**Hand-over note: inspection robot for a rental fleet**

I visited a firm that hires out inspection equipment to substations and process plants. They want a wheeled inspection robot with a camera head that pans and tilts. It patrols alone, reads dial gauges from ten metres and finds hot joints. Hirers treat it roughly, and it goes out again within days.

- **Volume and price:** 100 a year. This is a premium product. Downtime hurts them more than price, but cost still counts.
- **Room:** at most 550 mm wide and 800 mm long. It passes under cable trays at 650 mm with the cameras at any angle, and turns round in a 1 m aisle.
- **Handling:** two people lift it, so 50 kg at most. Each end must take 420 N when snatched up.
- **Ground:** 0.9 m/s, ramps of 12 degrees, sills of 25 mm.
- **View:** all round, and from 25 degrees below level to straight up. Half a turn takes at most 4 s and the full tilt 5 s. It must keep one target in view while the vehicle circles it, as often as needed.
- **People:** it stops when it touches something ahead, and before a pit. The emergency stop takes a 200 N slap. A 165 N shove at the head must break nothing.
- **Weather:** outdoors, IP54.
- **Duty:** 5 hours' running, recharged within 8 hours.
- **Their docks stay:** the robot reverses in. Sprung contacts meet three level strips with faces 82 x 8 mm, 16.3 mm apart, the middle one 86.5 mm above the floor. From the top they are plus, sensing and minus. The dock gives 29.2 V and 5 A.
- **Service:** their technician must reach fuses and boards within ten minutes, using hand tools.

Our maker is a small special-machine builder. The volume pays for only a few simple tools, and two fitters build each robot by hand.

# The design

**What the ground and the hirers do to it**

I work with 40 kg, or 98 N on each tyre. A first sum over the pieces comes nearer 46 kg, so margins must cover that too. Ramps and sills wear, so I design for 15 degrees and 30 mm. Hard cases are a drive off a sill, a snatched lift, and a shove at the head. The shove is where the robot tips sideways: 392 N x 0.21 m / 0.497 m = 166 N. Lengthwise, an arm of 0.162 m gives only 128 N.

**Turning round in one metre**

Steered front wheels lose. With a 324 mm wheelbase and 35 degrees of lock, the outer front corner swings at about 0.88 m radius. Four driven wheels with fixed axles turn on the spot. The farthest point, the front edge's corner, then sweeps a circle 0.88 m across. The price is scrubbed tyres.

The tyres are 200 mm. A 150 mm tyre would put the 60 mm motor's underside at 45 mm, below the chassis floor's top at 48.

Climbing a 30 mm sill takes 98 N x 71 mm = 7.0 N m per wheel. Turning on the spot takes 0.8 x 98 N x 0.1 m x 162/265 = 4.8 N m, and a 15 degree ramp 2.5 N m. A 100 W motor with a 30:1 gearhead gives 8 N m, 16 at peak, and 1.05 m/s. A spring brake holds each wheel when power goes.

**Keeping a landing out of the gearhead**

Solid tyres cannot puncture, but they hardly spring. Ten kilograms falling 30 mm bring 2.94 J. If the rubber gives 3 mm, the peak is 2 x 2.94 / 0.003 = 1,960 N. On the gearhead's own 12 mm shaft, 59 mm out, that would be about 700 MPa.

So each wheel has its own 42CrMo4 axle in two 6003 bearings, and the dished rim brings the tyre's middle to 7 mm outside the outer bearing's middle. That bearing sees 1.96 x 25/18 = 2.7 kN, under its static rating of about 3.25. At 46 kg it would see 3.1, with almost nothing to spare. At 50 kg, the most that the guards still missing may bring it to, it would see 3.4, over the rating, though only 2.8 off the required 25 mm. If it comes to that, a larger 6203, rated about 4.75, must replace it. An Oldham coupling passes only torque and takes up misalignment. The flanged housing spreads the moment into the chassis wall.

**A stiff box inside a plain skin**

The chassis is a folded tray of 4 mm 5052 aluminium. A 5 mm bridge closes it into a box and carries lidar and pedestal, metal on metal. The skin keeps weather out and takes no load from wheels or head. Steel injection moulds do not pay at this volume, and a folded metal skin would have open corners to seal. Shell and lid are therefore pressure-formed from ABS with 3 mm walls. Forming asks for draft and allows no undercut, so the rear bumper is a separate sintered piece, bonded on.

**Two cameras under 650 mm**

One camera box above the pan housing would need 141 mm of swing room for its corners. Its axis would lie at 638 mm and its top would reach 779. Instead, a pod hangs on each side of the housing, both on one shaft at 444.5 mm. A pod's corner then peaks at 586 mm. Both cameras always share one tilt angle.

The housing is a cut length of 6063 extrusion. Milled from solid, it would start as a 9.0 kg block, of which about 1.2 kg stays.

**Following a target round and round**

A looped cable would wind up, so power and Ethernet pass through a 15.5 mm slip ring in the hollow pan spindle. Tilt is limited to -30 to +90 degrees, so its leads simply twist inside the shaft.

A planetary drive would need a brake on each axis. A one-start 60:1 worm holds by friction. Spur pairs bring the totals to 240:1 for pan and 480:1 for tilt, and 2,400 motor rpm gives 60 and 30 deg/s. At a friction of 0.1 the worm passes about 37 %, so a 0.066 N m motor gives 5.9 N m at pan and 11.7 at tilt. Both are rated at 4.

The head needs less. About 0.10 kg m² brought to speed in 0.2 s takes 0.5 N m at pan. Pods of about 4.3 kg, even 50 mm out of balance, take 2.1 N m at tilt.

A shove at a pod's nose makes 165 N x 0.133 m = 22 N m. Each worm wheel is therefore clamped between two plates by a 2 kN disc spring and slips near 10 N m. That puts 333 N on the teeth, about 80 MPa if one takes it all, and the bronze yields near 140. Encoders read the joints themselves, so a slip loses no position.

**Feet and pits**

A rubber safety edge leads the nose by about 70 mm. With anything seen within 1 m, speed drops to 0.3 m/s. Stopping then takes 0.3 x 0.05 + 0.3²/(2 x 0.8 x 9.81) = 21 mm, inside the edge's 35 mm of overtravel. A drop sensor looks down 137 mm ahead of each front axle, and a stop from 0.9 m/s, the most that the controller allows, takes 97 mm.

**Energy, bought parts and leads**

A 25.6 V, 30 Ah pack holds 768 Wh. Using 80 % at 120 W gives 5.1 hours. It lies low between the axles under a folded strap that also carries the electronics deck. Motors, drivers, worm sets, cameras, lidar, computer and connectors are bought. Three nickel-plated copper strips meet the dock. Leads run inside the body, the spindle, the head and the tilt shaft. Only those of the safety edge and the drop sensors come out through the nose, behind the beam that carries them.

**What a hundred a year allows**

Sheet parts are laser-cut and bent, round parts turned, and most pod and head parts milled. Awkward small plastics are sintered in PA12. The pedestal is sand-cast A356, drafted and then milled at its seats. Dedicated tools remain for the two formed skins, the tyre, the extrusion and the casting's pattern.

**Built in two halves, opened in one lift**

The tray goes into the shell, then wheel drives, battery, deck and boards. The top is built on the bench: lid, bridge, lidar, pedestal and head. Ten leads hanging between the halves would be pinched or forgotten, so a floating drawer connector mates as the top comes down onto four rests. Eight side screws hold it, between the wheels.

For service, eight plugs and eight screws come out and the top, about 14 kg, lifts off. A wheel needs its cap levered out and four bolts undone.

**Check against the brief**

- **Size:** met: 486 wide of 550, 690 long of 800, 586 high of 650 at the worst tilt.
- **Aisle:** met, 0.88 m of 1 m.
- **Mass:** 40 kg planned, about 46 by the piece sum, and up to 50, the limit, once the missing guards are on. That leaves nothing in hand, so tray or bridge must be lightened before release. To be weighed.
- **420 N lift:** to be tested. It passes through the ABS wall round each grip.
- **Speed, ramp, sill:** met by calculation at 1.05 m/s, 15 degrees and 30 mm. Pits hold the speed to 0.9 m/s, and to 0.7 downhill. The brief's 0.9 is missed there: a wet stop would take 192 mm, so the drop sensors must look further ahead. At 46 kg the sill takes 8.1 N m, and at 50 kg 8.8, briefly above the rating. The landing is to be tested, for the outer wheel bearings and the tray wall's bending.
- **View:** range met. With 0.2 s each to start and stop, half a turn takes 3.2 s of the 4 allowed and the full tilt 4.2 s of 5. Endless pan met.
- **Gauges and hot joints:** 30x zoom and thermal cameras are fitted. To be tested.
- **Touch:** met by calculation across all 486 mm, at the edge's own height and on dry, level ground, if lidar or sonar has already slowed the robot to 0.3 m/s. If neither sees the obstacle, the stop from 0.9 m/s takes 97 mm, far beyond the edge's 35, and it is missed. A safety-rated outdoor scanner at the nose must therefore order the 0.3 m/s, and also whenever it fails. Fans, sonars and grip now fill the nose and must make room for it, low enough to see a person lying down. A 430 mm edge would leave the outer 28 mm on each side uncovered, so this one spans the full width and has square ends. Above and below it nothing feels a touch, so for overhanging and low obstacles the need is missed: nose, lid, lidar, head and the space ahead of the tyres need touch sensing too. The beam's hold on the ABS nose is to be tested at 250 N.
- **Pits:** met by calculation going forwards on dry ground. In reverse it is missed, as no sensor looks down behind. Turning on the spot beside a pit it is missed too: the tyres' outer corners swing out to 292 mm, 49 beyond the straight track, and no sensor looks down there. Down a 12 degree ramp a stop from 1.05 m/s would take 150 mm, more than the 137 available. Wet, at a grip of 0.5 still to be measured, even the level would take 165. The robot cannot tell wet ground from dry, so the controller always holds it to 0.9 m/s on the level (128 mm when wet) and 0.7 downhill (124 mm). A grip of 0.45 would already use up the 137, so wet stops are to be tested at both speeds.
- **Stop button:** met by calculation for the structure; the bought button itself is to be tested. The slap passes through a block to the bridge's tongue, at 200 N x 41 mm / 267 mm³ = 31 MPa. Three times that at its sharp corners is still half the sheet's yield of about 190.
- **Shove:** met by calculation at the tilt shaft, whose 20 mm end, bored 12, sees 32 MPa before the keyways' notch effect. Even tripled, that stays under the stainless steel's yield of about 200. The rest of the path, from pod to bridge, is to be tested, and so is the landing when a lengthwise shove tips the robot.
- **IP54:** to be tested. Fans draw air through felt, so dust is the doubtful half.
- **Running time:** to be tested. The sum gives 5.1 hours, which leaves almost no margin if the mean load exceeds 120 W. The safety scanner's 7 W or so would leave 4.8, so the pack must then give 85 % of its charge instead of 80.
- **Recharging:** about 6.5 hours estimated, to be tested.
- **Dock strips:** size, place and order met: 82 x 8 mm over their rounded edges, 16.3 mm apart, the middle one at 86.5 mm, plus on top. Reversing onto the contacts is to be tested.
- **Ten-minute access:** to be tested.
- **Cost:** not costed.

Some weak spots stay open. The brakes have no hand release, so a dead robot is carried; they need a release lever, unless the firm can do without. Changing the battery means removing the deck and the strap below it, and the firm must be asked whether that suits its turnround. The worms' hold under vibration needs a test. 
**Blind behind, too fast in front**

No safety edge or drop sensor guards the rear, and the pedestal hides about 30 degrees of the lidar's rear view. A robot that backs into docks needs both there, clear of the dock's contacts. One that turns on the spot also needs drop sensors at its sides, looking down where the tyres swing out. The controller holds reversing to 0.1 m/s, where a stop takes 6 mm. The edge's depth is still to be checked against the dock's face, which must not press it before the contacts meet, and against the foot of a 12 degree ramp.

The model that follows has neither these guards at rear and sides, nor the scanner at the nose, nor the touch sensing above and below the edge. All three hold up its release, and together they may add 4 kg at most.

design.py (build123d, millimetres) builds the pieces and their assembly, and ends with product, the parts list, where each made piece names the folder of its shop programs. Its other words: bodies: what moves as one, the first standing still; joins: how the copies of a body hold; joints: a tree, each at 0 in the pose drawn; stops: copies that meet at the end of a range; couples: gears, screws, belts and cables; rolls: how it runs on the floor; cables: drawn only; order: each copy with the way it comes from, and how far; show: about six seconds of the product at work; along: threaded on before the wire is fixed; yearly: how many are made in a year; spec: the ratings, loads, sizes and flows of such a product; drives: what moves each axis; tools: tool points with their payload. Part 1 of 6:

FILE: design.py
"""Four-wheel skid-steered inspection robot with a pan-tilt camera head. x is to the robot's right, y forward, z up."""

import math
from functools import cache

from build123d import *


# ---------------------------------------------------------------- axes
AXLE_Y, AXLE_Z = 162, 100  # half the wheelbase; height of the axles
PAN_Y, TILT_Z = -103, 444.5
TILT_RANGE = [-30, 90]

# ---------------------------------------------------------------- threads and fits
PITCH = {2.5: 0.45, 3: 0.5, 4: 0.7, 5: 0.8, 6: 1, 8: 1.25}  # ISO metric coarse
CORE = {2.5: 2.05, 3: 2.5, 4: 3.3, 5: 4.2, 6: 5}  # tap drills
CLEAR = {2.5: 2.9, 3: 3.4, 4: 4.5, 5: 5.5, 6: 6.6, 8: 8.4}  # clearance holes
SINK = 2.24  # ISO 10642 head diameter over thread diameter
CLINCH = {4: (5.4, 7.9), 5: (6.4, 8.7)}  # self-clinching nuts: shank, body
INSERT = {3: 4, 4: 6}  # length of the heat-set inserts
SLIP = 0.03  # comes off a shaft or spigot that slides home
TIGHT = 0.01  # interference of a bearing's pressed ring (k5, N7), and play of its sliding one (g5, H7)
LEAD_IN, THREAD_RUN = 0.5, 1.5
EDGE_BREAK = 0.3  # cut edges that a hand meets are chamfered in the program, or tumbled; not drawn
KEY, KEY_SEAT, KEY_WAY = 5, 3, 2.3  # DIN 6885 key 5 x 5: width, depth in the shaft, depth in the hub
HUB_KEY, SMALL_KEY, SMALL_SEAT, SMALL_WAY = 16, (4, 16), 2.5, 1.8  # length of the hub's key; DIN 6885 key 4 x 4 x 16, its depth in the shaft and in the hub
FOAM_T, FOAM_GAP, SEAM_GAP = 3, 2, 2.1  # foam: free, fitted as a cut gasket, fitted as square tape
BUTTON_SEAT = (8.5, 2.5)  # counterbore for an ISO 7380 M4 head

# ---------------------------------------------------------------- body shell
HALF, CORNER, WALL = 157, 22, 3
FORM_DRAFT, FLOOR_R, BLEND_R, WAIST_EASE, BOND = 1, 6, 6, 1.5, 0.1  # a formed sheet wants draft and no sharp edge
LEAN = math.tan(math.radians(FORM_DRAFT))
REAR, NOSE = -301, 298
FLOOR_Z, BUMPER_Z, WAIST_Z, SLOPE_Z, BAND_Z, SEAM_Z = 36, 53, 64, 120, 155, 194
BUMPER_Y, WAIST_Y = 287, 275  # the nose repeats waist and overhang of the rear
BUMPER_END = 260  # its ends run out into the sides in body filler
BUMPER_LAND = 1  # its slope ends in a land, as a feather edge would not sinter
APRON_Y, APRON_Z, LID_GAP = (213, 240), 172, 1  # where the lid's seam drops to the band; the open seam
LAP, LAP_T, LAP_PLAY, LAP_BOND, LAP_SEAL = 7, 1.5, 3, 12, (4.2, 5)  # the strip behind the seam, its bonding tape and its seal
LIGHT, LIGHT_Z = (40, 6), 174.5
GRIP, GRIP_R, GRIP_RIM, GRIP_MOUTH, GRIP_MOUTH_R, GRIP_DEPTH = (126, 35), 11, 1.5, (116, 25), 7, 26
GRIP_CUP, GRIP_CUP_R = tuple(size + 2 * WALL for size in GRIP_MOUTH), GRIP_MOUTH_R + WALL
GRIP_BACK, GRIP_SCREWS, GRIP_CLAMP = GRIP_DEPTH + WALL + 5, [(-48, 0), (48, 0)], (3, 22)
SWITCH_X, SWITCH_D, SWITCH_HOLE, SWITCH_PINS = 100, 19, 19.5, (2, 26)
DOCK_MOUTH, DOCK_FLOOR, DOCK_Z, DOCK_DEPTH = (106, 59), (95, 51), 86.5, 10
DOCK_FLANGE, DOCK_BACK = (120, 65), 4
STRIP, STRIP_PITCH, STRIP_SCREW_X, STRIP_THREAD = (82, 8, 8), 16.3, 28, 5
STRIP_STEM, STRIP_EDGE_R = (80, 6, 5.5), 1  # the contact face stands on a narrower stem
HATCH, HATCH_R, HATCH_X, HATCH_Z, HATCH_GAP = (64, 44), 3, 101, 90, 0.4
KNUCKLE_R, HATCH_T, HATCH_OPEN, HINGE_CORNER = 6.5, 4, 93.4, 0.8
HATCH_POCKET, SOCKET_WALL, HATCH_PIN, LATCH_X, SOCKET_X, SOCKET_D = 12, 4, (3, 50), -22, 2, 16  # a plug's ring stands at the mouth of the pocket
LATCH, LATCH_RIM, LATCH_ROD, STRIKER = (10, 40), (12.5, 0.6), (6.5, 2.5), (15, 1.5)  # drill-in push latch
LATCH_SEAT = HATCH_T + STRIKER[1] + LATCH_ROD[1]
CONTACT_SLEEVE = (3.2, 5, DOCK_BACK)  # carries the current and the screw's force through the plastic
SONAR_X, SONAR_Z, SONAR_D, VENT_D, PLUG_HOLE = 95, 104, 18, 12, 11
FLOOR_SCREWS, FLOOR_PAD, FLOOR_WASHER = [(x, y) for x in (-124, 124) for y in (-221, 221)], (33, 23), (5.3, 15, 1.2)  # the tray stands on four formed pads
# The safety edge leads the nose by 70 and spans the tyres' full width. It switches in 8 and gives 35 more; from 0.3 m/s the robot stops in 21
EDGE, EDGE_Z, EDGE_RAIL = (486, 25, 60), 70, 10
EDGE_SCREWS, EDGE_LEAD = [(x, 0) for x in (-160, -50, 50, 160)], (81, 0)
BEAM_T, BEAM_OUT, BEAM_TOP, BEAM_LOW, BEAM_TAB = 3, 34, 18, (-14, -18), (94, 132)  # about the edge's middle: its top, the ends of tabs and web; a tab from and to
BEAM_SCREWS = [(side * x, -2) for side in (-1, 1) for x in (103, 123)]
NOSE_GROMMET, NOSE_PORTS = (8, 3), [EDGE_LEAD, *((side * EDGE_LEAD[0], -15) for side in (1, -1))]  # hole and bore; for the leads of edge, left and right drop sensor
# A drop sensor looks straight down in each wheel's track, 137 ahead of the axle. Over level floor it reads 60, at the foot of a 15 degree ramp 27, at its crest 97, and from 103 on it stops the robot
DROP, DROP_X, DROP_OUT, DROP_LENS, DROP_SCREWS, DROP_THREAD = (30, 20, 25), 200, 18, (6, 6), [(-10, 0), (10, 0)], 6  # its lens: diameter, and how far ahead of its middle
FAN, FAN_THROAT, FAN_PITCH, FAN_X, FAN_Z = (50, 20), 47, 40, 26, 92  # two fans blow in at the nose
FAN_FRAME, INTAKE_SCREWS, INTAKE, INTAKE_MAT = (132, 52, 7), [(-60, 0), (60, 0)], (132, 52, 12), (104, 48, 4)
LOUVRES, LOUVRE_PITCH, LOUVRE_GAP, LOUVRE_FALL, MAT_GAP, INTAKE_SEAT = 5, 7.5, 5.5, 6, 3, 7
OUTLET_Y, OUTLET_SLOT, OUTLET_SLOTS, OUTLET_PITCH, OUTLET_MAT = -252, (8, 16), 19, 12, (240, 24, 4)  # air and water leave through the floor of the tail

# ---------------------------------------------------------------- lid
LID_EDGE_Z, LID_SEAT_Z = 205, 201
NOSE_ARC = [(NOSE, 186), (288, 202), (262, 212)]
DECK_PLAN = dict(rear=-203, front=262, half=135, rear_half=100, kink=-55)  # the crowned top
DECK_Z, DECK_FALL = 215.5, -0.5
PANEL_PLAN, PANEL_Z = dict(rear=-193, front=252, half=126, rear_half=93, kink=-50), 223
PANEL_SLOPE, PANEL_R, SEAT_H, SEAT_R = 0.25, (4, 3), 7, 4  # radii at the panel's edge and foot
SEAT_FLANKS = [(0, 45), (7, 18)]  # a seat's flank and its flared foot: what comes off the seat's diameter, and the slope
PLINTH_FOOT = dict(rear=-165, front=169, half=69, rear_half=53, kink=100, nose_r=66)
PLINTH_TOP, PLINTH_RAMP = dict(rear=-152, front=156, half=56, rear_half=43, kink=100, nose_r=53), (-48, 45)  # level under pedestal and lidar, and rising between
LID_SCREWS, LID_BLOCK_D = [(side * x, y) for side in (-1, 1) for x, y in ((80, -150), (82, -60), (105, 10), (105, 175))], 20
LIDAR_Y, LIDAR_Z, LIDAR_D, LIDAR_WINDOW, LIDAR_CAP, LIDAR_CHAMFER = 100, 236, 106, 38, 25, 8
LIDAR_PCD, LIDAR_PORT, LIDAR_SEAT_Z, LIDAR_GASKET = 76, 20, LIDAR_Z - FOAM_GAP, (89, 104)
MOUNT_BORE, MOUNT_D, MOUNT_COLLAR, MOUNT_DOWEL_DEPTH = 67, 85, (100, 4), 6  # the lidar's foot
DIAMOND_D, DIAMOND_LAND, DIAMOND_FLANK = 3.96, 1, 30  # the head of the lidar's second pin; it takes up 0.1 either way in the distance of the holes
TAIL_Y = -267  # aerials and stop button
STOP_Z, STOP_LEAN, STOP_D, STOP_HOLE, STOP_KNOB, KNOB_R, KNOB_DISH = 212, 7, 16, 16.5, (28, 21), 3, (16, 1)
STOP_PANEL, STOP_FLAT, STOP_ROOM, STOP_BLOCK, STOP_SCREWS = 8, 7, 30, (60, 54), [(-20, TAIL_Y + 25), (20, TAIL_Y + 25)]
AERIAL_X, AERIAL_Z, AERIAL_LEAN, AERIAL_L, BALL_D = 96.5, 213.5, 13, 216, 11
AERIAL_FOOT, AERIAL_CONE, AERIAL_STUD = (20, 1.5), (15.5, 8, 28.5), 18
AERIAL_SPACER, AERIAL_WASHER, AERIAL_SEAL = (8.4, 16, 6), (8.4, 30, 1.5), (8.7, 14, 1)  # the washer is the ground plane, over half a wave across
WHIP_D, WHIP_BEND = 2, 2.5
COIL_AT, COIL_TURNS, COIL_PITCH, COIL_ENTRY = (46, 106), 3.25, 5, 135
COIL_R = WHIP_BEND * (1 + math.sqrt(2))  # two bends lead from the rod's line into a coil that is centred on it
COIL_EXIT = (2 * (COIL_ENTRY - 90) + 360 * COIL_TURNS) % 360

# ---------------------------------------------------------------- chassis
TRAY_HALF, TRAY_END, TRAY_Z, TRAY_T, TRAY_R = 149, 240, 44, 4, 4
TRAY_WALL_Y, TRAY_WALL_Z, TRAY_LIP_X, TRAY_LIP_Z = 228, 178, 137, 68
BRIDGE_END, BRIDGE_T, BRIDGE_R, BRIDGE_LOW = 196, 5, 6.5, 150
BRIDGE_PORT, BRIDGE_WINDOW, BRIDGE_WINDOW_R, BRIDGE_WINDOW_AT = 40, (56, 110), 12, [(x, 92) for x in (-90, 90)]
SIDE_SCREW_Y, SIDE_SCREW_Z = (-66, -22, 22, 66), 160  # between the wheels: the top comes off with the wheels on
BRIDGE_PLAY, BRIDGE_LEAD, BRIDGE_TONGUE, TONGUE_PORT = 0.5, (3.5, 30), (64, -288), 32  # a side; width and angle of the flanges' lead-in; it backs the stop button
# The top has no lead to the chassis: a drawer connector parts as it is lifted, and mates as it is lowered.
DRAWER, DRAWER_Y, DRAWER_NOSE, DRAWER_LEAD, DRAWER_GAP, BRIDGE_SHELF = (100, 20, 16), -212, (84, 10, 7), 3, 1, (130, -226)
CROSSBAR_T, CROSSBAR_Z, CROSSBAR_LOW, CROSSBAR_SCREW_Z = 3, LID_SEAT_Z - BRIDGE_T - 2 * DRAWER[2] - DRAWER_GAP, (138, 126), (133, 145)  # its top; the ends of flange and tabs
REST, REST_Y, REST_Z = (7.1, 8), 120, 156  # self-clinching standoffs M4 x 8 in the tray's walls: the bridge comes to rest on them
FLOOR_TOP = TRAY_Z + TRAY_T
BATTERY = (250, 190, 90)
PAD, PAD_GAP = (190, 170, 4), 3
CRADLE_HALF, CRADLE_T, CRADLE_FOOT, CRADLE_TAB, CRADLE_PLAY = 120, 2, 124, (50, 24), 1
CRADLE_HOLE, CRADLE_SCREWS = 5.5, [(x, y) for x in (-90, 90) for y in (-113, 113)]
CRADLE_TOP = FLOOR_TOP + BATTERY[2] + PAD_GAP + CRADLE_T
BUFFER, BUFFER_STUD, BUFFERS = (15, 10), 10, [(-110, -70), (-110, 70), (110, -5), (110, 70)]  # their nuts lie clear of the boards
SHELF, SHELF_Z = (264, 296, 3), CRADLE_TOP + BUFFER[1]
SHELF_TOP = SHELF_Z + SHELF[2]
EAR, EAR_T = 10, 2  # fixing ears of the cased units
CASES = {  # size, place on the electronics deck, turn
    "Computer": ((104, 108, 30), (-50, 88), 180),
    "Network switch": ((76, 52, 22), (76, 116), 180),
    "Radio": ((60, 56, 20), (62, 52), 0),
    "Contactor": ((36, 40, 30), (-42, -122), 0),
    "Fuse holder": ((40, 26, 18), (-101, -126), 0),
}
TIE_BASE, TIE_LOOP, TIE_H = (12, 12, 1.2), (5, 7, 2.5), 4  # self-adhesive tie mount; the tie is drawn round the thickest cable
BRIDGE_TIES = [(34, 52), (108, -20), (108, -130), (50, 52), (122, -20), (122, -130), (-43, -80), (-43, -160)]
DRIVER, DRIVER_Y = (130, 36, 34), 214
IMU = (28, 28, 12)
BOARD_T, BOARD_R, BOARD_EDGE, STANDOFF_H = 1.6, 3, 4.5, 8
POWER_BOARD, POWER_BOARD_AT = (110, 120), (70, -77)
MOTION_BOARD, MOTION_BOARD_AT = (100, 76), (-76, -10)
POWER_SOCKETS = {"motion": (-31, 53), **{name: (14 * k - 11, 53) for k, name in enumerate(("computer", "lidar", "switch", "radio"))},
                 **{name: (-48, y) for name, y in (("head", 39), ("coil", 20), ("stop", 2), ("start", -12), ("main switch", -26), ("precharge", -40))}}
POWER_TERMINALS, TERMINAL_PITCH = {"battery": (-28, -54), "dock": (0, -54), "socket": (28, -54)}, 5.08
MOTION_SOCKETS = {**{name: (13.5 * (k - 2.5), 33) for k, name in enumerate(("left drop", "left sonar", "computer", "front driver", "right sonar", "right drop"))},
                  **{name: (-45, 20 - 11 * k) for k, name in enumerate(("edge", "left fan", "right fan"))},
                  **{name: (15 * k - 26, -33) for k, name in enumerate(("battery", "lamp", "rear driver", "head"))}, "supply": (45, -10), "inertial": (45, 10)}

# ---------------------------------------------------------------- wheel drive, z outward from the tray's side
GEARHEAD, WHEEL_MOTOR, WHEEL_BRAKE, WHEEL_ENCODER = (56, 58), (60, 38), (46, 20), (38, 10)
GEARHEAD_PILOT, GEARHEAD_PILOT_H, GEARHEAD_PCD, GEARHEAD_SHAFT, GEARHEAD_TIP, GEARHEAD_KEY_Z = 32, 2, 45, 12, 21, 11
COUPLING_D, COUPLING_Z, COUPLING_SLOT, COUPLING_T, COUPLING_BORE, COUPLING_PLAY, COUPLING_SCREW_Z = 30, (2.5, 19), (8, 4), 4, 14, 0.1, 9  # Oldham coupling
FLANGE_D, FLANGE_T, FLANGE_PCD, FLANGE_HOLE, HOUSING_D, HOUSING_L = 79, 17.5, 66, 83, 46, 69
FLANGE_SHOULDER, V_RING, V_RING_PRESS, HEAD_ROOM, SCREW_SEAL = (84, 15.4), (91, 6.8, 11), 0.6, (8.5, 4.5), (5.7, 9, 1)  # V-ring VA 80: outside, its body's and its free width
WHEEL_BEARING, WHEEL_BEARING_Z = (17, 35, 10), (31, 49)  # 6003, with C3 play as both rings are pressed
CIRCLIP_Z, CIRCLIP_GROOVE = WHEEL_BEARING_Z[1] + WHEEL_BEARING[2], (37, 1.6)  # DIN 472 35 x 1.5
WHEEL_SEAL = (25, 37, 7)
SLEEVE_D, COLLAR_Z, AXLE_TIP_D, AXLE_TIP, AXLE_THREAD, HUB_KEY_Z = 22, COUPLING_Z[1] + COUPLING_T + 2 * COUPLING_PLAY, 15, 81, 14, 70
HUB_D, HUB_Z, HUB_NOSE, HUB_PCD = 42, (70.5, 81.5), 22.6, 28
AXLE_WASHER = (6.4, 18, 3)  # a thick washer: it bridges the hub's bore clear of the axle's tip, and clamps the hub

# ---------------------------------------------------------------- wheel
TYRE_R, TYRE_MID, DISC_R, DISC_Z, DISC_BEVEL = 100, 61, 66.5, 91, (62, 1.5)
TYRE_SIDE = [(DISC_R, 29), (80, 33), (92, 30)]  # radius, distance from the middle plane
TYRE_SHOULDER = [(96.5, 26), (98.6, 20)]
BLOCKS, RIB_HALF, GROOVE_W, GROOVE_DEPTH, GROOVE_SLANT = 48, 3, 1.8, 2, 8
CROSS_GROOVE, CROSS_FLOOR, CROSS_FLANK = [(98.2, 4), (97.2, 19), (95, 25.5), (91, 31.5)], 0.4, 25  # the floor's line and width; degrees
SIPES = [(9.5, 7, 98.5), (19, 3.5, 97.5)]  # distance from the middle plane, length, radius of the floor
BARREL_R, BARREL_WALL, BARREL_Z, DISC_BACK = 76, 4, 33, 80
SLOT_R, SLOT_ANGLES = (41.5, 58.5), (28, 106)
CAP_D, CAP_T, CAP_SEAT, CAP_SEAT_Z, CAP_NOTCH = 45, 2, 42.5, 85, (8, 1.5, 200)
CAP_SKIRT, CAP_RECESS, CAP_GROOVE, CAP_UNDERCUT, RIM_BORE = (38.2, 85.5), 89.5, (40.1, 87, 89), (12, 1, 2.5), 19  # the undercut's diameter, height and depth

# ---------------------------------------------------------------- pedestal and pan joint, z above the ground
FOOT, FOOT_Z, SHOULDER_Z = (72, 86), LID_SEAT_Z, 232  # the foot passes through the lid
PEDESTAL = [(85, 100, SHOULDER_Z), (71, 80, 317.5), (58, 66, 324)]
PEDESTAL_R = 3
PEDESTAL_ROOM = [(58, 72, FOOT_Z), (51, 65, 309)]
FOOT_SCREWS, FOOT_DOWELS, DOWEL = [(x, y) for x in (-27, 27) for y in (-34, 34)], [(-17, -38), (17, 38)], (4, 10)
FOOT_THREAD, DOWEL_DEPTH, NECK_THREAD, SPINDLE_THREAD = 14, 7, 14, 5.5
NECK_D, NECK_Z, NECK_RING_D, NECK_RING_T, DRIP_GROOVE = 61, (321, 330), 71, 4, (69.8, 1.7, 2.5)
SPIGOT_D, SPIGOT_Z, NECK_PCD, NECK_RING_PCD, SPINDLE_BORE, SPINDLE_TOP = 30, 316, 50, 52, 16, 402
PAN_SEAL, PAN_BEARING, PAN_BEARING_Z = (40, 58, 7), (35, 55, 10), (343, 359)  # 71907
PAN_HUB_SPIGOT, PAN_HUB_FLANGE, PAN_HUB_D, PAN_HUB_PCD, PAN_HUB_SHOULDER = 64, (92, 5), 72, 82, 50
PAN_HUB_TOP = PAN_BEARING_Z[1] + PAN_BEARING[2]
SEAT_D, LOCK_NUT, LOCK_PITCH, NECK_SHOULDER = 30, (45, 7, 5), 1.5, 27.6  # DIN 981 nut KM6, M30 x 1.5: outside, height, width of its slots
LOCK_WASHER, TAB_WAY, NUT_SLOT = (38, 49, 1.25, 13, 2.5), 2.8, 2  # DIN 5406 tab washer MB6: body, over the tabs, thickness, tabs, height of the inner tab; depth of its keyway, and of a nut's slots
# Each worm wheel lies on a rigid seat, and a shim centres it on its worm to 0.05. The spring is on the nut's side, so the nut sets only the slip.
CLUTCH_PLATE, CLUTCH_TAB, CLUTCH_SPRING = (50, 2), 2.2, (30.5, 50, 1.5, 2.5)  # the disc spring is 3.1 high when free and gives 2 kN: each worm wheel slips at 10 N m
PAN_SHIM = (SEAT_D, 42, 1)  # DIN 988, picked from 0.6 to 1.4
RING, READER, READER_R, READER_SCREW_R, READER_ANGLE = (48, 6), (60, 6), (24.5, 33.5), 31, 20  # joint encoders
SLIP_RING, SLIP_FLANGE, SLIP_PCD, SLIP_ROTOR, ROTOR_FLATS = (15.5, 42), (28, 2), 22, (8, 8), 6
ARM_ANGLE, ARM_POSTS, ARM_POST_H, ARM_T, ARM_W = -55, (53, 66), 60, 2, 14  # turns the slip ring's rotor

# ---------------------------------------------------------------- head
HEAD, HEAD_R = (118, 196), 8
BASE_Z, HOUSING_Z, BASE_CHAMFER, CAP_TOP, CAP_STEP, CAP_CHAMFER = 335, (344, 488), 2, 497, (2, 492), 1
HEAD_LINES, HEAD_LINE = (357, 361.5, 366), (100, 1, 0.4)
SIDE_WALL, END_WALL, GUSSET, GUSSET_R, LIP = 6, 4, 12, 4, 2
REGISTER, REGISTER_DEPTH, REGISTER_PLAY, CAP_PAD = 0.6, LIP + 0.5, 0.1, 7  # both ends of the extrusion are milled out by its tolerance; the cap stands on four pads
HEAD_FLOOR, HEAD_CEILING, CAP_Z = HOUSING_Z[0] + LIP, HOUSING_Z[1] - LIP, HOUSING_Z[1] + FOAM_GAP
HEAD_SCREWS = [(x * (HEAD[0] / 2 - HEAD_R), y * (HEAD[1] / 2 - HEAD_R)) for x in (-1, 1) for y in (-1, 1)]
CAP_POCKET, CAP_POCKET_Y, HEAD_VENT_Z = (90, 104, 7), -32, 440
HEAD_TIES, HEAD_TIE_Z = [(-1, 13), (1, 36)], 380  # side and y; they keep the long leads off the gears
HEAD_BOARD, HEAD_BOARD_Y = (84, 56), 61
HEAD_SOCKETS = {"feed": (-27.6, 22), "slip ring": (-9.6, 23), "right pod": (10.4, 23), "left pod": (26.4, 23), "pan servo": (-12, -23), "tilt servo": (12, -23), "pan reader": (-37, 0), "tilt reader": (37, 0)}

# ---------------------------------------------------------------- worm drive of pan and tilt: x along the worm, y away from the wheel
WORM_MODULE, WHEEL_TEETH, WORM_PITCH_D, WORM_L, WORM_SHANK, PRESSURE_ANGLE = 1, 60, 16, 24, 11, 20
WORM_LEAD, WORM_CENTRES = math.pi * WORM_MODULE, (WORM_MODULE * WHEEL_TEETH + WORM_PITCH_D) / 2
WHEEL_FACE, WHEEL_D, WORM_HUB, WORM_PIN, WORM_PIN_X, BACKLASH = 10, 63, 13, (2.5, 12), -16.5, 0.06
SPUR_MODULE, PAN_TEETH, TILT_TEETH = 0.5, (108, 27), (120, 15)
MOTOR_Y = SPUR_MODULE * sum(PAN_TEETH) / 2
SPUR_X, SPUR_HUB, SET_SCREW_X, WORM_FLAT = (34, 40), (16, 28), 31, (4, 0.5)
WORM_BEARING, WORM_BEARING_X, WORM_SHIM = (8, 19, 6), (-26.8, 19), (13, 19, 0.2)  # 698; the shim is chosen to take out their end play
CHEEK, DRIVE_H, BRACKET_FLOOR, BRACKET_SHOULDER = (19, 27), 37, -18, 15
BRACKET_SIDE = [(11, -DRIVE_H), (42, -DRIVE_H), (42, -28), (50, -16), (50, 16), (-12, 16), (-12, -13), (0, -13), (11, -30)]
BRACKET_SCREWS = [(x, y) for x in (-18, 18) for y in (18, 35)]
BRACKET_DOWELS, BRACKET_DOWEL = [(x, 26.5) for x in (-18, 18)], (4, 16)
RETAINER_SCREWS, RETAINER_T = [(9, 9.5), (-9, -9.5)], 3
SERVO, SERVO_ENCODER, SERVO_PILOT, SERVO_PCD, SERVO_SHAFT, SERVO_FLAT = (32, 58), (26, 10), 16, 22, 4, 0.5
PAN_WHEEL_Z, TILT_WHEEL_X = HEAD_FLOOR + DRIVE_H, SIDE_WALL - HEAD[0] / 2 + DRIVE_H

# ---------------------------------------------------------------- tilt joint, distances from the middle
CARTRIDGE_D, CARTRIDGE_IN, CARTRIDGE_FLANGE, CARTRIDGE_PCD = 70, 46, (85, 6.5), 76
CARTRIDGE_SEAT = HEAD[0] / 2 - 0.5  # spot faces
# A shim lies behind each outer ring, picked from 0.5 to 1.5 in steps of 0.05. The left one centres the wheel on the worm, whatever the extrusion's wall; the right one then sets the end play.
TILT_SHIM, TILT_PLAY = (35, 42, 1), 0.04
JOURNAL_X = CARTRIDGE_IN - TILT_PLAY / 2  # the shaft's shoulders
TILT_BEARING, TILT_SEAL, TILT_SHOULDER, TILT_TRACK = (25, 42, 9), (25, 37, 7), 34, 24.9  # 6905; it slides free over the seal's track
SHAFT_BORE, SHAFT_BODY, SHAFT_END_D, SHAFT_END, SHAFT_PORT, SHAFT_PORT_X, POD_KEY_X = 12, 34, 20, 99.5, 14, 18, 81
YOKE_GLAND, SHAFT_GROOVE = (25, 4.5), (22.6, 68, 70)  # an O-ring 22 x 1.5 in the shaft shuts the keyway off from the weather
POD_NUT, POD_NUT_PITCH, POD_WASHER, POD_TAB_WAY = (32, 6, 4), 1, (26, 36, 1, 11, 1.5), 1.8  # DIN 981 nut KM4, M20 x 1; DIN 5406 tab washer MB4, and the depth of its keyway
TILT_STOP_R, TILT_STOP_SLOT, TILT_STOP_SPARE, TILT_STOP_PIN = 28, (5, 3.5), 5, (4, 12)  # a dowel in each yoke runs in a groove of its cartridge, so many degrees past the range
TILT_RING_X = CARTRIDGE_IN - LEAD_IN

# ---------------------------------------------------------------- pods, about the middle of each on the tilt axis
POD, POD_R, POD_X, POD_CAP_T, POD_EDGE_R = (101, 266, 95), 8, 117.5, 4, 2
COVER_T, POD_PLAY, TRAY_THICK, TRAY_FLOOR = 2, 0.3, 12, 3.5
COVER_SPRING = 1  # degrees that the cover's sides are bent too far, so that they press their seal
POD_INNER, POD_END, POD_DECK = POD[0] / 2 - COVER_T - SEAM_GAP, POD[1] / 2 - POD_CAP_T, TRAY_THICK - POD[2] / 2
GRILLE_RINGS, GRILLE_STEP, GRILLE_D = (1, 6, 14, 20, 26), 5.4, 2.8
MIC_AT, MIC_RINGS, MIC_STEP, MIC_D, MIC = (-28, 47), (1, 6, 12), 4, 1.5, (22, 6)
FRAME_DEPTH, LUG_DEPTH, LUG_H, FRAME_SIDE, CAP_SCREW, COVER_SCREW = 4, 12, 7, 2.5, (33, 8), (15, 8)
YOKE_T, YOKE_BOSS, YOKE_R, YOKE_TONGUE_R, YOKE_FOOT, YOKE_SCREW_Y = 16, (32, 24), 26, 22, (98, 8), (-43, -34, 34, 43)
SLED, SLED_Y, SLED_SCREWS, CAMERA_SCREWS = (68, 98, 6), 65, (60, 80), (30, 40)
ZOOM_CAMERA, ZOOM_LENS, THERMAL_CAMERA, THERMAL_LENS = (50, 92, 59), (44, 14), (44, 60, 44), (34, 30)
ZOOM_WINDOW, THERMAL_WINDOW, LAMP, LAMP_AT, WINDOW_T, WINDOW_LAP = 54, 40, (24, 20), (29, 22), 2, 4
THERMAL_Z = POD_DECK + SLED[2] + THERMAL_CAMERA[2] / 2
SPEAKER, AMPLIFIER, AMPLIFIER_Y = (52, 17), (30, 24, 20), -70

# ================================================================ shared features
UP, DOWN = (Align.CENTER, Align.CENTER, Align.MIN), (Align.CENTER, Align.CENTER, Align.MAX)
FLIP = Rot(180, 0, 0)


def on(origin, z, x=None):
    """A place whose z points along z."""
    return Plane(origin=origin, x_dir=x or ((0, 1, 0) if abs(z[0]) > 0.9 else (1, 0, 0)), z_dir=z).location


def polar(r, angle):
    return r * math.cos(math.radians(angle)), r * math.sin(math.radians(angle))


def bolt_circle(d, count=4, start=45):
    return [polar(d / 2, start + 360 * k / count) for k in range(count)]


def corners(w, h, x=0, y=0):
    return [(x + i * w / 2, y + j * h / 2) for i in (-1, 1) for j in (-1, 1)]


def grille(rings, step):
    return [p for k, count in enumerate(rings) for p in bolt_circle(2 * k * step, count, 90 if k < 4 else 0)]


def facing_up(points, z):
    return [Pos(x, y, z) for x, y in points]


def facing_down(points, z):
    return [Pos(x, y, z) * FLIP for x, y in points]


def post(places, d, height, mode=Mode.ADD):
    with Locations(*places):
        Cylinder(d / 2, height, align=UP, mode=mode)


def drilled(places, d, depth):
    with Locations(*places):
        Cylinder(d / 2, depth, align=DOWN, mode=Mode.SUBTRACT)


def tapped(places, size, depth):
    """Blind threads; the core hole runs two pitches deeper."""
    drilled(places, size, depth)
    drilled(places, CORE[size], depth + 2 * PITCH[size])


def countersunk(places, size, depth):
    drilled(places, CLEAR[size], depth)
    with Locations(*places):
        Cone(CLEAR[size] / 2, SINK * size / 2, (SINK * size - CLEAR[size]) / 2, align=DOWN, mode=Mode.SUBTRACT)


def counterbored(places, size, depth):
    """For a button head."""
    drilled(places, CLEAR[size], depth)
    drilled(places, *BUTTON_SEAT)


def lead_in(places, d):
    with Locations(*places):
        Cone(d / 2, d / 2 + LEAD_IN, LEAD_IN, align=DOWN, mode=Mode.SUBTRACT)


def slab(place, w, h, r, depth, mode=Mode.ADD):
    """A rounded rectangle, extruded along the z of its place."""
    with BuildSketch(Plane(place)) as sketch:
        RectangleRounded(w, h, r) if 2 * r < min(w, h) else SlotOverall(max(w, h), min(w, h), rotation=90 * (h > w))
    extrude(sketch.sketch, amount=depth, dir=Plane(place).z_dir, mode=mode)


def rounded(place, w, h, r):
    with BuildSketch(Plane(place)) as sketch:
        RectangleRounded(w, h, r)
    return sketch.sketch.face()


def keyseat(place, length, width=KEY, depth=KEY_SEAT):
    slab(place, length, width, width / 2, -depth, Mode.SUBTRACT)


def keyway(bore, z0, z1, width=KEY, depth=KEY_WAY):
    """A broached keyway toward +x."""
    with Locations((0, 0, z0)):
        Box(bore / 2 + depth, width, z1 - z0, align=(Align.MIN, Align.CENTER, Align.MIN), mode=Mode.SUBTRACT)


def contour(*corners_):
    """The half section of a turned piece as (radius, z), from (diameter, z) or (diameter, z, chamfer)."""
    points, out = [Vector(c[0] / 2, c[1]) for c in corners_], []
    for k, (p, c) in enumerate(zip(points, corners_)):
        near = (points[k - 1], points[(k + 1) % len(points)])
        out += [p + (q - p).normalized() * c[2] for q in near] if len(c) > 2 else [p]
    return [(p.X, p.Y) for p in out]


def turned(section, mode=Mode.ADD):
    with BuildSketch(Plane.XZ) as sketch:
        with BuildLine():
            Polyline(*section, close=True)
        make_face()
    revolve(sketch.sketch, Axis.Z, mode=mode)


def plan(z, rear, front, half=HALF, rear_half=None, kink=0, r=CORNER, nose_r=None, rise=0, inset=0):
    """An outline of the body seen from above; it narrows to rear_half behind kink, and rises forward by rise degrees."""
    w, tail = half - inset, (rear_half or half) - inset
    with BuildLine() as line:
        FilletPolyline((-w, kink), (-tail, rear + inset), (tail, rear + inset), (w, kink), radius=max(r - inset, 1))
        FilletPolyline((w, kink), (w, front - inset), (-w, front - inset), (-w, kink), radius=(nose_r or r) - inset)
    return Pos(0, 0, z) * Rot(rise, 0, 0) * Face(Wire(line.edges()))


def side_cut(points, mode=Mode.SUBTRACT):
    """An outline in y and z, right across the body."""
    with BuildSketch(Plane.YZ) as sketch:
        with BuildLine():
            Polyline(*points, close=True)
        make_face()
    extrude(sketch.sketch, amount=2 * HALF, both=True, mode=mode)


def folded(plane, points, t, r, half_length):
    """Bent sheet: points run along the middle of its thickness, r is the inside radius."""
    with BuildSketch(plane) as sketch:
        with BuildLine():
            FilletPolyline(*points, radius=r + t / 2)
            offset(amount=t / 2, side=Side.BOTH, kind=Kind.INTERSECTION)
        make_face()
        for end, inner in ((points[0], points[1]), (points[-1], points[-2])):  # square ends
            way = Vector(*end) - Vector(*inner)
            with Locations(Location(end, math.degrees(math.atan2(way.Y, way.X)))):
                Rectangle(t, 2 * t, align=(Align.MIN, Align.CENTER), mode=Mode.SUBTRACT)
    extrude(sketch.sketch, amount=half_length, both=True)


def gear_outline(module, teeth, z=0, flanks=None, radii=None):
    """Involute teeth, one centred on +x. flanks: pressure angle and share of the tooth's thickness on either side; radii: root and tip."""
    pitch, involute = module * teeth / 2, lambda a: math.tan(a) - a
    root, tip = radii or (pitch - 1.25 * module, pitch + module)
    flanks = flanks or dict.fromkeys((-1, 1), (math.radians(PRESSURE_ANGLE), (math.pi * module - BACKLASH) / 4))
    base = {side: pitch * math.cos(angle) for side, (angle, _) in flanks.items()}
    half = lambda r, side: math.degrees(flanks[side][1] / pitch + involute(flanks[side][0]) - involute(math.acos(min(base[side] / r, 1))))
    low, edges = max(*base.values(), root), []
    for k in range(teeth):
        point = lambda r, side, n=k: Vector(*polar(r, 360 * n / teeth + side * half(r, side)), z)
        flank = lambda side: [point(r, side) for r in (low, (low + tip) / 2, tip)]
        edges += [Edge.make_three_point_arc(*flank(-1)), Edge.make_line(point(tip, -1), point(tip, 1)), Edge.make_three_point_arc(*flank(1)[::-1])]
        gap = [point(low, 1), point(root, 1), point(root, -1, k + 1), point(low, -1, k + 1)]
        edges += [Edge.make_line(a, b) for a, b in zip(gap, gap[1:]) if (b - a).length > 1e-6]
    return Face(Wire(edges))


# ================================================================ frames that pieces and their holes share
def leaning(x, y, z, out):
    """On a wall of the shell that faces out (x, y) and leans by the draft."""
    return on((x, y, z), (*out, -LEAN), (-out[1], out[0], 0))


def overhang(end):
    """On the slope between the waist and the band at REAR or NOSE."""
    way = math.copysign(1, end)
    low, high = WAIST_Y + (SLOPE_Z - HATCH_Z) * LEAN, abs(end) - (SEAM_Z - BAND_Z) * LEAN
    return on((0, way * (low + high) / 2, (SLOPE_Z + BAND_Z) / 2), (0, way * (BAND_Z - SLOPE_Z), low - high), (-way, 0, 0))


GRIPS = [overhang(REAR), overhang(NOSE)]
REAR_WAIST, FRONT_WAIST = (leaning(0, way * WAIST_Y, HATCH_Z, (0, way)) for way in (-1, 1))
DOCK, HATCH_AT = REAR_WAIST * Pos(0, DOCK_Z - HATCH_Z, -DOCK_DEPTH), REAR_WAIST * Pos(HATCH_X, 0)
HATCH_HINGE = HATCH_AT * on((HATCH[0] / 2 - KNUCKLE_R, 0, -KNUCKLE_R), (0, 1, 0))
LIGHT_AT = leaning(0, REAR, SEAM_Z, (0, -1)) * Pos(0, LIGHT_Z - SEAM_Z)
SWITCHES = [GRIPS[0] * Pos(x, 0, 0) for x in (-SWITCH_X, SWITCH_X)]
SONARS = [FRONT_WAIST * Pos(side * SONAR_X, SONAR_Z - HATCH_Z) for side in (1, -1)]  # left, right
BEAM_AT, INTAKE_AT = (FRONT_WAIST * Pos(0, z - HATCH_Z) for z in (EDGE_Z, FAN_Z))
EDGE_AT = BEAM_AT * Pos(0, 0, BEAM_OUT)
DROP_SEATS = [on((side * DROP_X, BEAM_TOP, DROP_OUT), (0, 1, 0), (-1, 0, 0)) for side in (1, -1)]  # on the beam's top; y ahead
FAN_AT = [(-FAN_X, 0), (FAN_X, 0)]
FAN_SCREWS = [(x + k * FAN_PITCH / 2, k * FAN_PITCH / 2) for x, _ in FAN_AT for k in (-1, 1)]
OUTLETS = [((k - (OUTLET_SLOTS - 1) / 2) * OUTLET_PITCH, OUTLET_Y) for k in range(OUTLET_SLOTS)]
SIDE_PLUGS = [leaning(side * (HALF - (SEAM_Z - SIDE_SCREW_Z) * LEAN), side * y, SIDE_SCREW_Z, (side, 0)) for side in (-1, 1) for y in SIDE_SCREW_Y]
STRIP_Y, STRIP_HOLES = (-STRIP_PITCH, 0, STRIP_PITCH), [(-STRIP_SCREW_X, 0), (STRIP_SCREW_X, 0)]
SIDES = [on((side * TRAY_HALF, 0, 0), (side, 0, 0), (0, side, 0)) for side in (-1, 1)]  # the tray's outer faces
SIDE_SCREWS = [side * Pos(y, SIDE_SCREW_Z) for side in SIDES for y in SIDE_SCREW_Y]
RESTS = [side * Pos(y, REST_Z) for side in SIDES for y in (-REST_Y, REST_Y)]
CROSSBAR_SCREWS = [at * Pos(side * DRAWER_Y, z) for side, at in zip((-1, 1), SIDES) for z in CROSSBAR_SCREW_Z]
WHEEL_NAMES = ["rear left", "front left", "rear right", "front right"]
WHEELS = [on((side * TRAY_HALF, y, AXLE_Z), (side, 0, 0), (0, side, 0)) for side in (-1, 1) for y in (-AXLE_Y, AXLE_Y)]
AERIALS = [Pos(x, TAIL_Y, AERIAL_Z) * Rot(AERIAL_LEAN, 0, 0) for x in (-AERIAL_X, AERIAL_X)]
AERIAL_SEATS = [at * Pos(0, 0, -AERIAL_SEAL[2]) for at in AERIALS]
STOP_AT = Pos(0, TAIL_Y, STOP_Z) * Rot(STOP_LEAN, 0, 0)
LIDAR_SCREWS, LIDAR_DOWELS = ([(x, y + LIDAR_Y) for x, y in ring] for ring in (bolt_circle(LIDAR_PCD), bolt_circle(LIDAR_PCD, 2, 0)))
PAN = Pos(0, PAN_Y, 0)
TILT = on((0, PAN_Y, TILT_Z), (1, 0, 0), (0, 0, 1))  # z along the tilt shaft, x up
TILT_ENDS = [on((0, 0, TILT_Z), (side, 0, 0), (0, 0, 1)) for side in (-1, 1)]  # about the pan axis, z outward
WORM_WHEELS = [PAN * Pos(0, 0, PAN_WHEEL_Z), TILT * Pos(0, 0, TILT_WHEEL_X)]
DRIVES = [at * Pos(0, WORM_CENTRES, 0) for at in WORM_WHEELS]
ALONG_WORM = on((0, 0, 0), (1, 0, 0))
PAN_DRIVE_SCREWS, PAN_DRIVE_DOWELS = ([(x, y + WORM_CENTRES) for x, y in points] for points in (BRACKET_SCREWS, BRACKET_DOWELS))
TILT_DRIVE_SCREWS, TILT_DRIVE_DOWELS = ([TILT_ENDS[0] * Pos(x, -y, HEAD[0] / 2) for x, y in points] for points in (PAN_DRIVE_SCREWS, PAN_DRIVE_DOWELS))
HEAD_VENT = on((0, HEAD[1] / 2, HEAD_VENT_Z), (0, 1, 0))
READER_SCREWS = [polar(READER_SCREW_R, 270 + a) for a in (-READER_ANGLE, READER_ANGLE)]
ARM_SCREWS = [polar(r, ARM_ANGLE) for r in ARM_POSTS]
PODS = [Pos(x, PAN_Y, TILT_Z) for x in (-POD_X, POD_X)]
POD_ENDS = [on((0, way * POD_END, 0), (0, -way, 0), (way, 0, 0)) for way in (-1, 1)]  # rear, front; z into the pod, y up
END_SCREWS = corners(2 * CAP_SCREW[0], 2 * (POD_END - CAP_SCREW[1]))
COVER_SCREWS = corners(2 * COVER_SCREW[0], 2 * (POD_END - COVER_SCREW[1]))
YOKE_BODY = COVER_T + SEAM_GAP
YOKE_SCREW_X = POD[0] / 2 - (YOKE_T + YOKE_BODY) / 2


def ears(size):
    """The fixing holes of a cased unit."""
    return [(side * (size[0] + EAR) / 2, 0) for side in (-1, 1)]


def board_holes(size, x=0, y=0):
    return corners(size[0] - 2 * BOARD_EDGE, size[1] - 2 * BOARD_EDGE, x, y)


CASE_AT = {name: Pos(*at, SHELF_TOP) * Rot(0, 0, turn) for name, (size, at, turn) in CASES.items()}
CASE_SCREWS = [tuple((CASE_AT[name] * Pos(*p)).position)[:2] for name in CASES for p in ears(CASES[name][0])]
SHELF_POSTS = board_holes(POWER_BOARD, *POWER_BOARD_AT) + board_holes(MOTION_BOARD, *MOTION_BOARD_AT)
DRAWER_SCREWS = [(x, DRAWER_Y) for x, _ in ears(DRAWER)]
DRIVER_SCREWS = [(x, y) for y in (-DRIVER_Y, DRIVER_Y) for x, _ in ears(DRIVER)]


# ================================================================ body
def seam(drop, square=1):
    """The line, in y and z, where lid and shell part; drop is measured square to it, or else plumb."""
    mitre = square * math.tan(math.atan2(SEAM_Z - APRON_Z, APRON_Y[1] - APRON_Y[0]) / 2)
    return [(y - drop * mitre, z - drop) for y, z in ((REAR - 60, SEAM_Z), (APRON_Y[0], SEAM_Z), (APRON_Y[1], APRON_Z), (NOSE + 60, APRON_Z))]


def level(z, rear, front, at, inset=0):
    """A level of the shell; its walls lean out by the draft and pass rear and front at the height at."""
    out = (z - at) * LEAN
    return plan(z, rear - out, front + out, half=HALF + (z - SEAM_Z) * LEAN, inset=inset)


WAIST, BAND, BUMPER = (-WAIST_Y, WAIST_Y, HATCH_Z), (REAR, NOSE, SEAM_Z), (-BUMPER_Y, BUMPER_Y, BUMPER_Z)


@cache
def shell_form(wall=0):
    """The tub as it is drawn into its tool: waist, overhang and band. With a wall, the room in it."""
    lift = 0.3 * wall  # keeps the wall even on the overhang
    eased = [low + (high - low) * WAIST_EASE / (BAND_Z - SLOPE_Z) for low, high in zip(WAIST, BAND)]
    levels = (FLOOR_Z + wall, WAIST), (SLOPE_Z - WAIST_EASE + lift, WAIST), (SLOPE_Z + WAIST_EASE + lift, eased), (BAND_Z + lift, BAND), (SEAM_Z + 10 + wall, BAND)
    with BuildPart() as form:
        loft([level(z, *ends, wall) for z, ends in levels], ruled=True)
        fillet(form.edges().group_by(Axis.Z)[0], FLOOR_R - wall)
        with Locations(*facing_up(FLOOR_SCREWS, FLOOR_Z + wall)):
            Cone(*(d / 2 + 0.4 * wall for d in FLOOR_PAD), TRAY_Z - WALL - FLOOR_Z, align=UP, mode=Mode.SUBTRACT)
        feet, tops = form.edges(Select.LAST).filter_by(GeomType.CIRCLE).group_by(Axis.Z)
        fillet(feet, BLEND_R - wall)
        fillet(tops, BLEND_R + wall)
    return form.part


def hatch_opening(depth):
    w, h = (size + 2 * HATCH_GAP for size in HATCH)
    with BuildSketch(Plane(HATCH_AT * Pos(0, 0, 1))) as outline:
        RectangleRounded(w, h, HATCH_R + HATCH_GAP)
        with Locations((w / 4, 0)):
            RectangleRounded(w / 2, h, HINGE_CORNER)  # tight corners at the hinge
    extrude(outline.sketch, amount=-depth - 1, dir=Plane(HATCH_AT).z_dir, mode=Mode.SUBTRACT)


DOCK_WINDOW, FAN_WINDOWS = DOCK * Pos(0, 0, DOCK_DEPTH), [INTAKE_AT * Pos(*p) for p in FAN_AT]
SHELL_WINDOWS = [(LIGHT_AT, LIGHT[0] + 0.3, LIGHT[1] + 0.3, LIGHT[1]), (DOCK_WINDOW, *DOCK_MOUTH, 6), *((at, GRIP_CUP[0] + 0.4, GRIP_CUP[1] + 0.4, GRIP_CUP_R + 0.2) for at in GRIPS)]
SHELL_HOLES = [(SIDE_PLUGS, PLUG_HOLE), (SWITCHES, SWITCH_HOLE), (SONARS, SONAR_D + 0.5), ([INTAKE_AT * Pos(*p) for p in INTAKE_SCREWS], CLEAR[4]),
               ([BEAM_AT * Pos(*p) for p in BEAM_SCREWS], CLEAR[5] + 0.5), ([BEAM_AT * Pos(*p) for p in NOSE_PORTS], NOSE_GROMMET[0]), (facing_down(FLOOR_SCREWS, TRAY_Z - WALL), CLEAR[6])]

@cache
def make_shell():
    with BuildPart() as shell:
        add(shell_form())
        add(shell_form(WALL), mode=Mode.SUBTRACT)
        side_cut([*seam(LID_GAP), (NOSE + 60, SEAM_Z + 20), (REAR - 60, SEAM_Z + 20)])
        for at, w, h, r in SHELL_WINDOWS:
            slab(at * Pos(0, 0, 1), w, h, r, -WALL - 2, Mode.SUBTRACT)
        hatch_opening(WALL + 1)
        for places, d in (*SHELL_HOLES, (FAN_WINDOWS, FAN_THROAT)):
            drilled([at * Pos(0, 0, 1) for at in places], d, WALL + 2)
        post(WHEELS, FLANGE_HOLE, HALF - TRAY_HALF, Mode.SUBTRACT)
        for at in facing_up(OUTLETS, FLOOR_Z):
            slab(at, *OUTLET_SLOT, OUTLET_SLOT[0], WALL, Mode.SUBTRACT)
    return shell.part


@cache
def make_rear_bumper():
    """Bonded on the waist and painted with it; a formed tub can't have its undercut."""
    with BuildPart() as bumper:
        loft([level(FLOOR_Z, *BUMPER), level(BUMPER_Z, *BUMPER), level(WAIST_Z - BUMPER_LAND, *WAIST, -BOND - BUMPER_LAND)], ruled=True)
        split(bisect_by=Plane.XZ.offset(BUMPER_END), keep=Keep.TOP)
        loft([level(z, *WAIST, -BOND) for z in (FLOOR_Z - 1, WAIST_Z + 1)], mode=Mode.SUBTRACT)
        slab(DOCK_WINDOW * Pos(0, 0, -1), *DOCK_MOUTH, 6, BUMPER_Y - WAIST_Y + 2, Mode.SUBTRACT)
    return bumper.part


def seam_band(outside, thickness, low, high, lean=0):
    """A band round the body, so far inside its outline and from low to high over the seam."""
    with BuildPart() as band:
        loft([plan(z, REAR, NOSE, inset=outside + (SEAM_Z - z) * lean) for z in (BAND_Z, SEAM_Z + 10)])
        extrude(plan(BAND_Z - 1, REAR, NOSE, inset=outside + thickness), amount=60, dir=(0, 0, 1), mode=Mode.SUBTRACT)
        side_cut([*seam(-low, 0), *seam(-high, 0)[::-1]], Mode.INTERSECT)
    return band.part


@cache
def make_seam_strip():
    """Stands up behind the lid's skirt, so that rain runs off over the seam.."""
    with BuildPart() as strip:
        add(seam_band(WALL + LAP_PLAY, LAP_T, -LID_GAP - LAP_BOND, LAP))
        with Locations((0, REAR, SEAM_Z)):  # its ends are butted and cemented
            Box(2 * BOND, 20, 40, mode=Mode.SUBTRACT)
    return strip.part


@cache
def make_seam_tape():
    """Bonds the strip into the shell, and is drawn as pressed.."""
    return seam_band(WALL, LAP_PLAY, -LID_GAP - LAP_BOND, -LID_GAP, LEAN)


@cache
def make_lid_gasket():
    """On the strip; the lid's skirt squeezes it sideways, at any height. Its D section is drawn square"""
    return seam_band(WALL + LAP_PLAY - LAP_SEAL[0], LAP_SEAL[0], LAP - 0.5 - LAP_SEAL[1], LAP - 0.5)


def lid_seat(d, wall):
    with BuildPart() as seat:
        for less, slope in SEAT_FLANKS:
            r = (d - less) / 2 - wall * math.tan(math.radians(slope / 2))
            with Locations((0, 0, -wall)):
                Cone(r + SEAT_H / math.tan(math.radians(slope)), r, SEAT_H, align=DOWN)
        fillet(seat.edges().filter_by(GeomType.CIRCLE).group_by(Axis.Z)[1], SEAT_R + wall)
    return seat.part


@cache
def lid_form(wall=0):
    """Skirt, crowned deck, raised panel and the plinth of pedestal and lidar; with a wall, the room under them."""
    skirt = [plan(z, REAR, NOSE, kink=DECK_PLAN["kink"], rise=wall / 60, inset=wall + (z - SEAM_Z) * LEAN) for z in (APRON_Z - 12 - wall, LID_EDGE_Z - 0.78 * wall)]  # the rise evens the wall
    nose = [(y - wall * a, z - wall * b) for (y, z), (a, b) in zip(NOSE_ARC, ((0.9, 0.5), (0.6, 0.8), (0.1, 1)))]
    low, high = SHOULDER_Z - FOAM_GAP - wall, LIDAR_SEAT_Z - wall
    with BuildPart() as panel:
        loft([plan(z, **PANEL_PLAN, r=14, inset=wall - (PANEL_Z - z) * PANEL_SLOPE) for z in (LID_EDGE_Z, PANEL_Z - wall)])
        fillet(panel.edges().group_by(Axis.Z)[-1], PANEL_R[0] - wall)
    with BuildPart() as plinth:
        loft([plan(PANEL_Z - 2 - wall, **PLINTH_FOOT, r=8, inset=0.4 * wall), plan(high, **PLINTH_TOP, r=5, inset=0.4 * wall)], ruled=True)
        side_cut([(REAR, low), *zip(PLINTH_RAMP, (low, high)), (REAR, high + 1)])
    with BuildPart() as form:
        loft([*skirt, plan(DECK_Z - wall, **DECK_PLAN, rise=DECK_FALL, inset=wall / 6)], ruled=True)
        for step, r in ((panel, PANEL_R[1]), (plinth, BLEND_R)):
            add(step.part)
            fillet(form.edges(Select.NEW), r + 0.75 * wall)  # the sheet stays thicker where it lies on the tool first
        with BuildSketch(Plane.YZ):  # the rounded nose
            with BuildLine():
                ThreePointArc(*nose)
                Polyline(nose[2], (nose[2][0] - 5, nose[2][1] + 1.5), (NOSE + 5, PANEL_Z), (NOSE + 5, nose[0][1]), nose[0])
            make_face()
        extrude(amount=2 * HALF, both=True, mode=Mode.SUBTRACT)
        add([at * lid_seat(d, wall) for at, d in zip((*AERIAL_SEATS, STOP_AT), (AERIAL_FOOT[0] + 2, AERIAL_FOOT[0] + 2, STOP_KNOB[0]))])
    return form.part


LID_HOLES = [(AERIAL_SEATS, CLEAR[8]), ([STOP_AT], STOP_HOLE)]


@cache
def make_lid():
    with BuildPart() as lid:
        add(lid_form())
        add(lid_form(WALL), mode=Mode.SUBTRACT)
        side_cut([*seam(0), (NOSE + 60, BAND_Z), (REAR - 60, BAND_Z)])
        slab(PAN * Pos(0, 0, PANEL_Z), FOOT[0] + 3, FOOT[1] + 3, PEDESTAL_R + 1, 15, Mode.SUBTRACT)
        drilled([Pos(0, LIDAR_Y, LIDAR_SEAT_Z)], MOUNT_D + 2, WALL)
        for places, d in LID_HOLES:
            drilled(places, d, WALL + 1)
    return lid.part


LID_BLOCK_H = PANEL_Z - WALL - BOND - LID_SEAT_Z
LID_BLOCK = contour((5, 0), (LID_BLOCK_D - 6, 0, LEAD_IN), (LID_BLOCK_D - 6, LID_BLOCK_H - 6), (LID_BLOCK_D, LID_BLOCK_H - 3), (LID_BLOCK_D, LID_BLOCK_H), (0, LID_BLOCK_H), (0, INSERT[4] + 2), (5, INSERT[4] + 2))


@cache
def make_lid_block():
    """Cemented under the lid."""
    with BuildPart() as block:
        turned(LID_BLOCK)
    return block.part


@cache
def make_stop_block():
    """Fills the hollow under the stop button's seat, keys the button, and leads a slap to the bridge.."""
    with BuildPart() as block:
        slab(Pos(0, TAIL_Y + 6, LID_SEAT_Z), *STOP_BLOCK, 8, PANEL_Z - LID_SEAT_Z)
        add(Pos(0, 0, -2 * BOND) * lid_form(WALL), mode=Mode.INTERSECT)
        drilled([STOP_AT * Pos(0, 0, -STOP_PANEL)], STOP_ROOM, 20)  # takes the nut's socket
        with BuildSketch(Plane(STOP_AT)):
            Circle(STOP_HOLE / 2)
            split(bisect_by=Plane.YZ.offset(STOP_FLAT + 0.2), keep=Keep.BOTTOM)
        extrude(amount=-STOP_PANEL, mode=Mode.SUBTRACT)
        drilled(facing_down(STOP_SCREWS, LID_SEAT_Z), 5, INSERT[4] + 0.8)
    return block.part


LIDAR_MOUNT = contour((MOUNT_BORE, LID_SEAT_Z, LEAD_IN), (MOUNT_D, LID_SEAT_Z, LEAD_IN), (MOUNT_D, LIDAR_SEAT_Z - WALL - MOUNT_COLLAR[1]), (MOUNT_COLLAR[0], LIDAR_SEAT_Z - WALL - MOUNT_COLLAR[1]),
                      (MOUNT_COLLAR[0], LIDAR_SEAT_Z - WALL), (MOUNT_D, LIDAR_SEAT_Z - WALL), (MOUNT_D, LIDAR_Z, LEAD_IN), (MOUNT_BORE, LIDAR_Z, LEAD_IN))
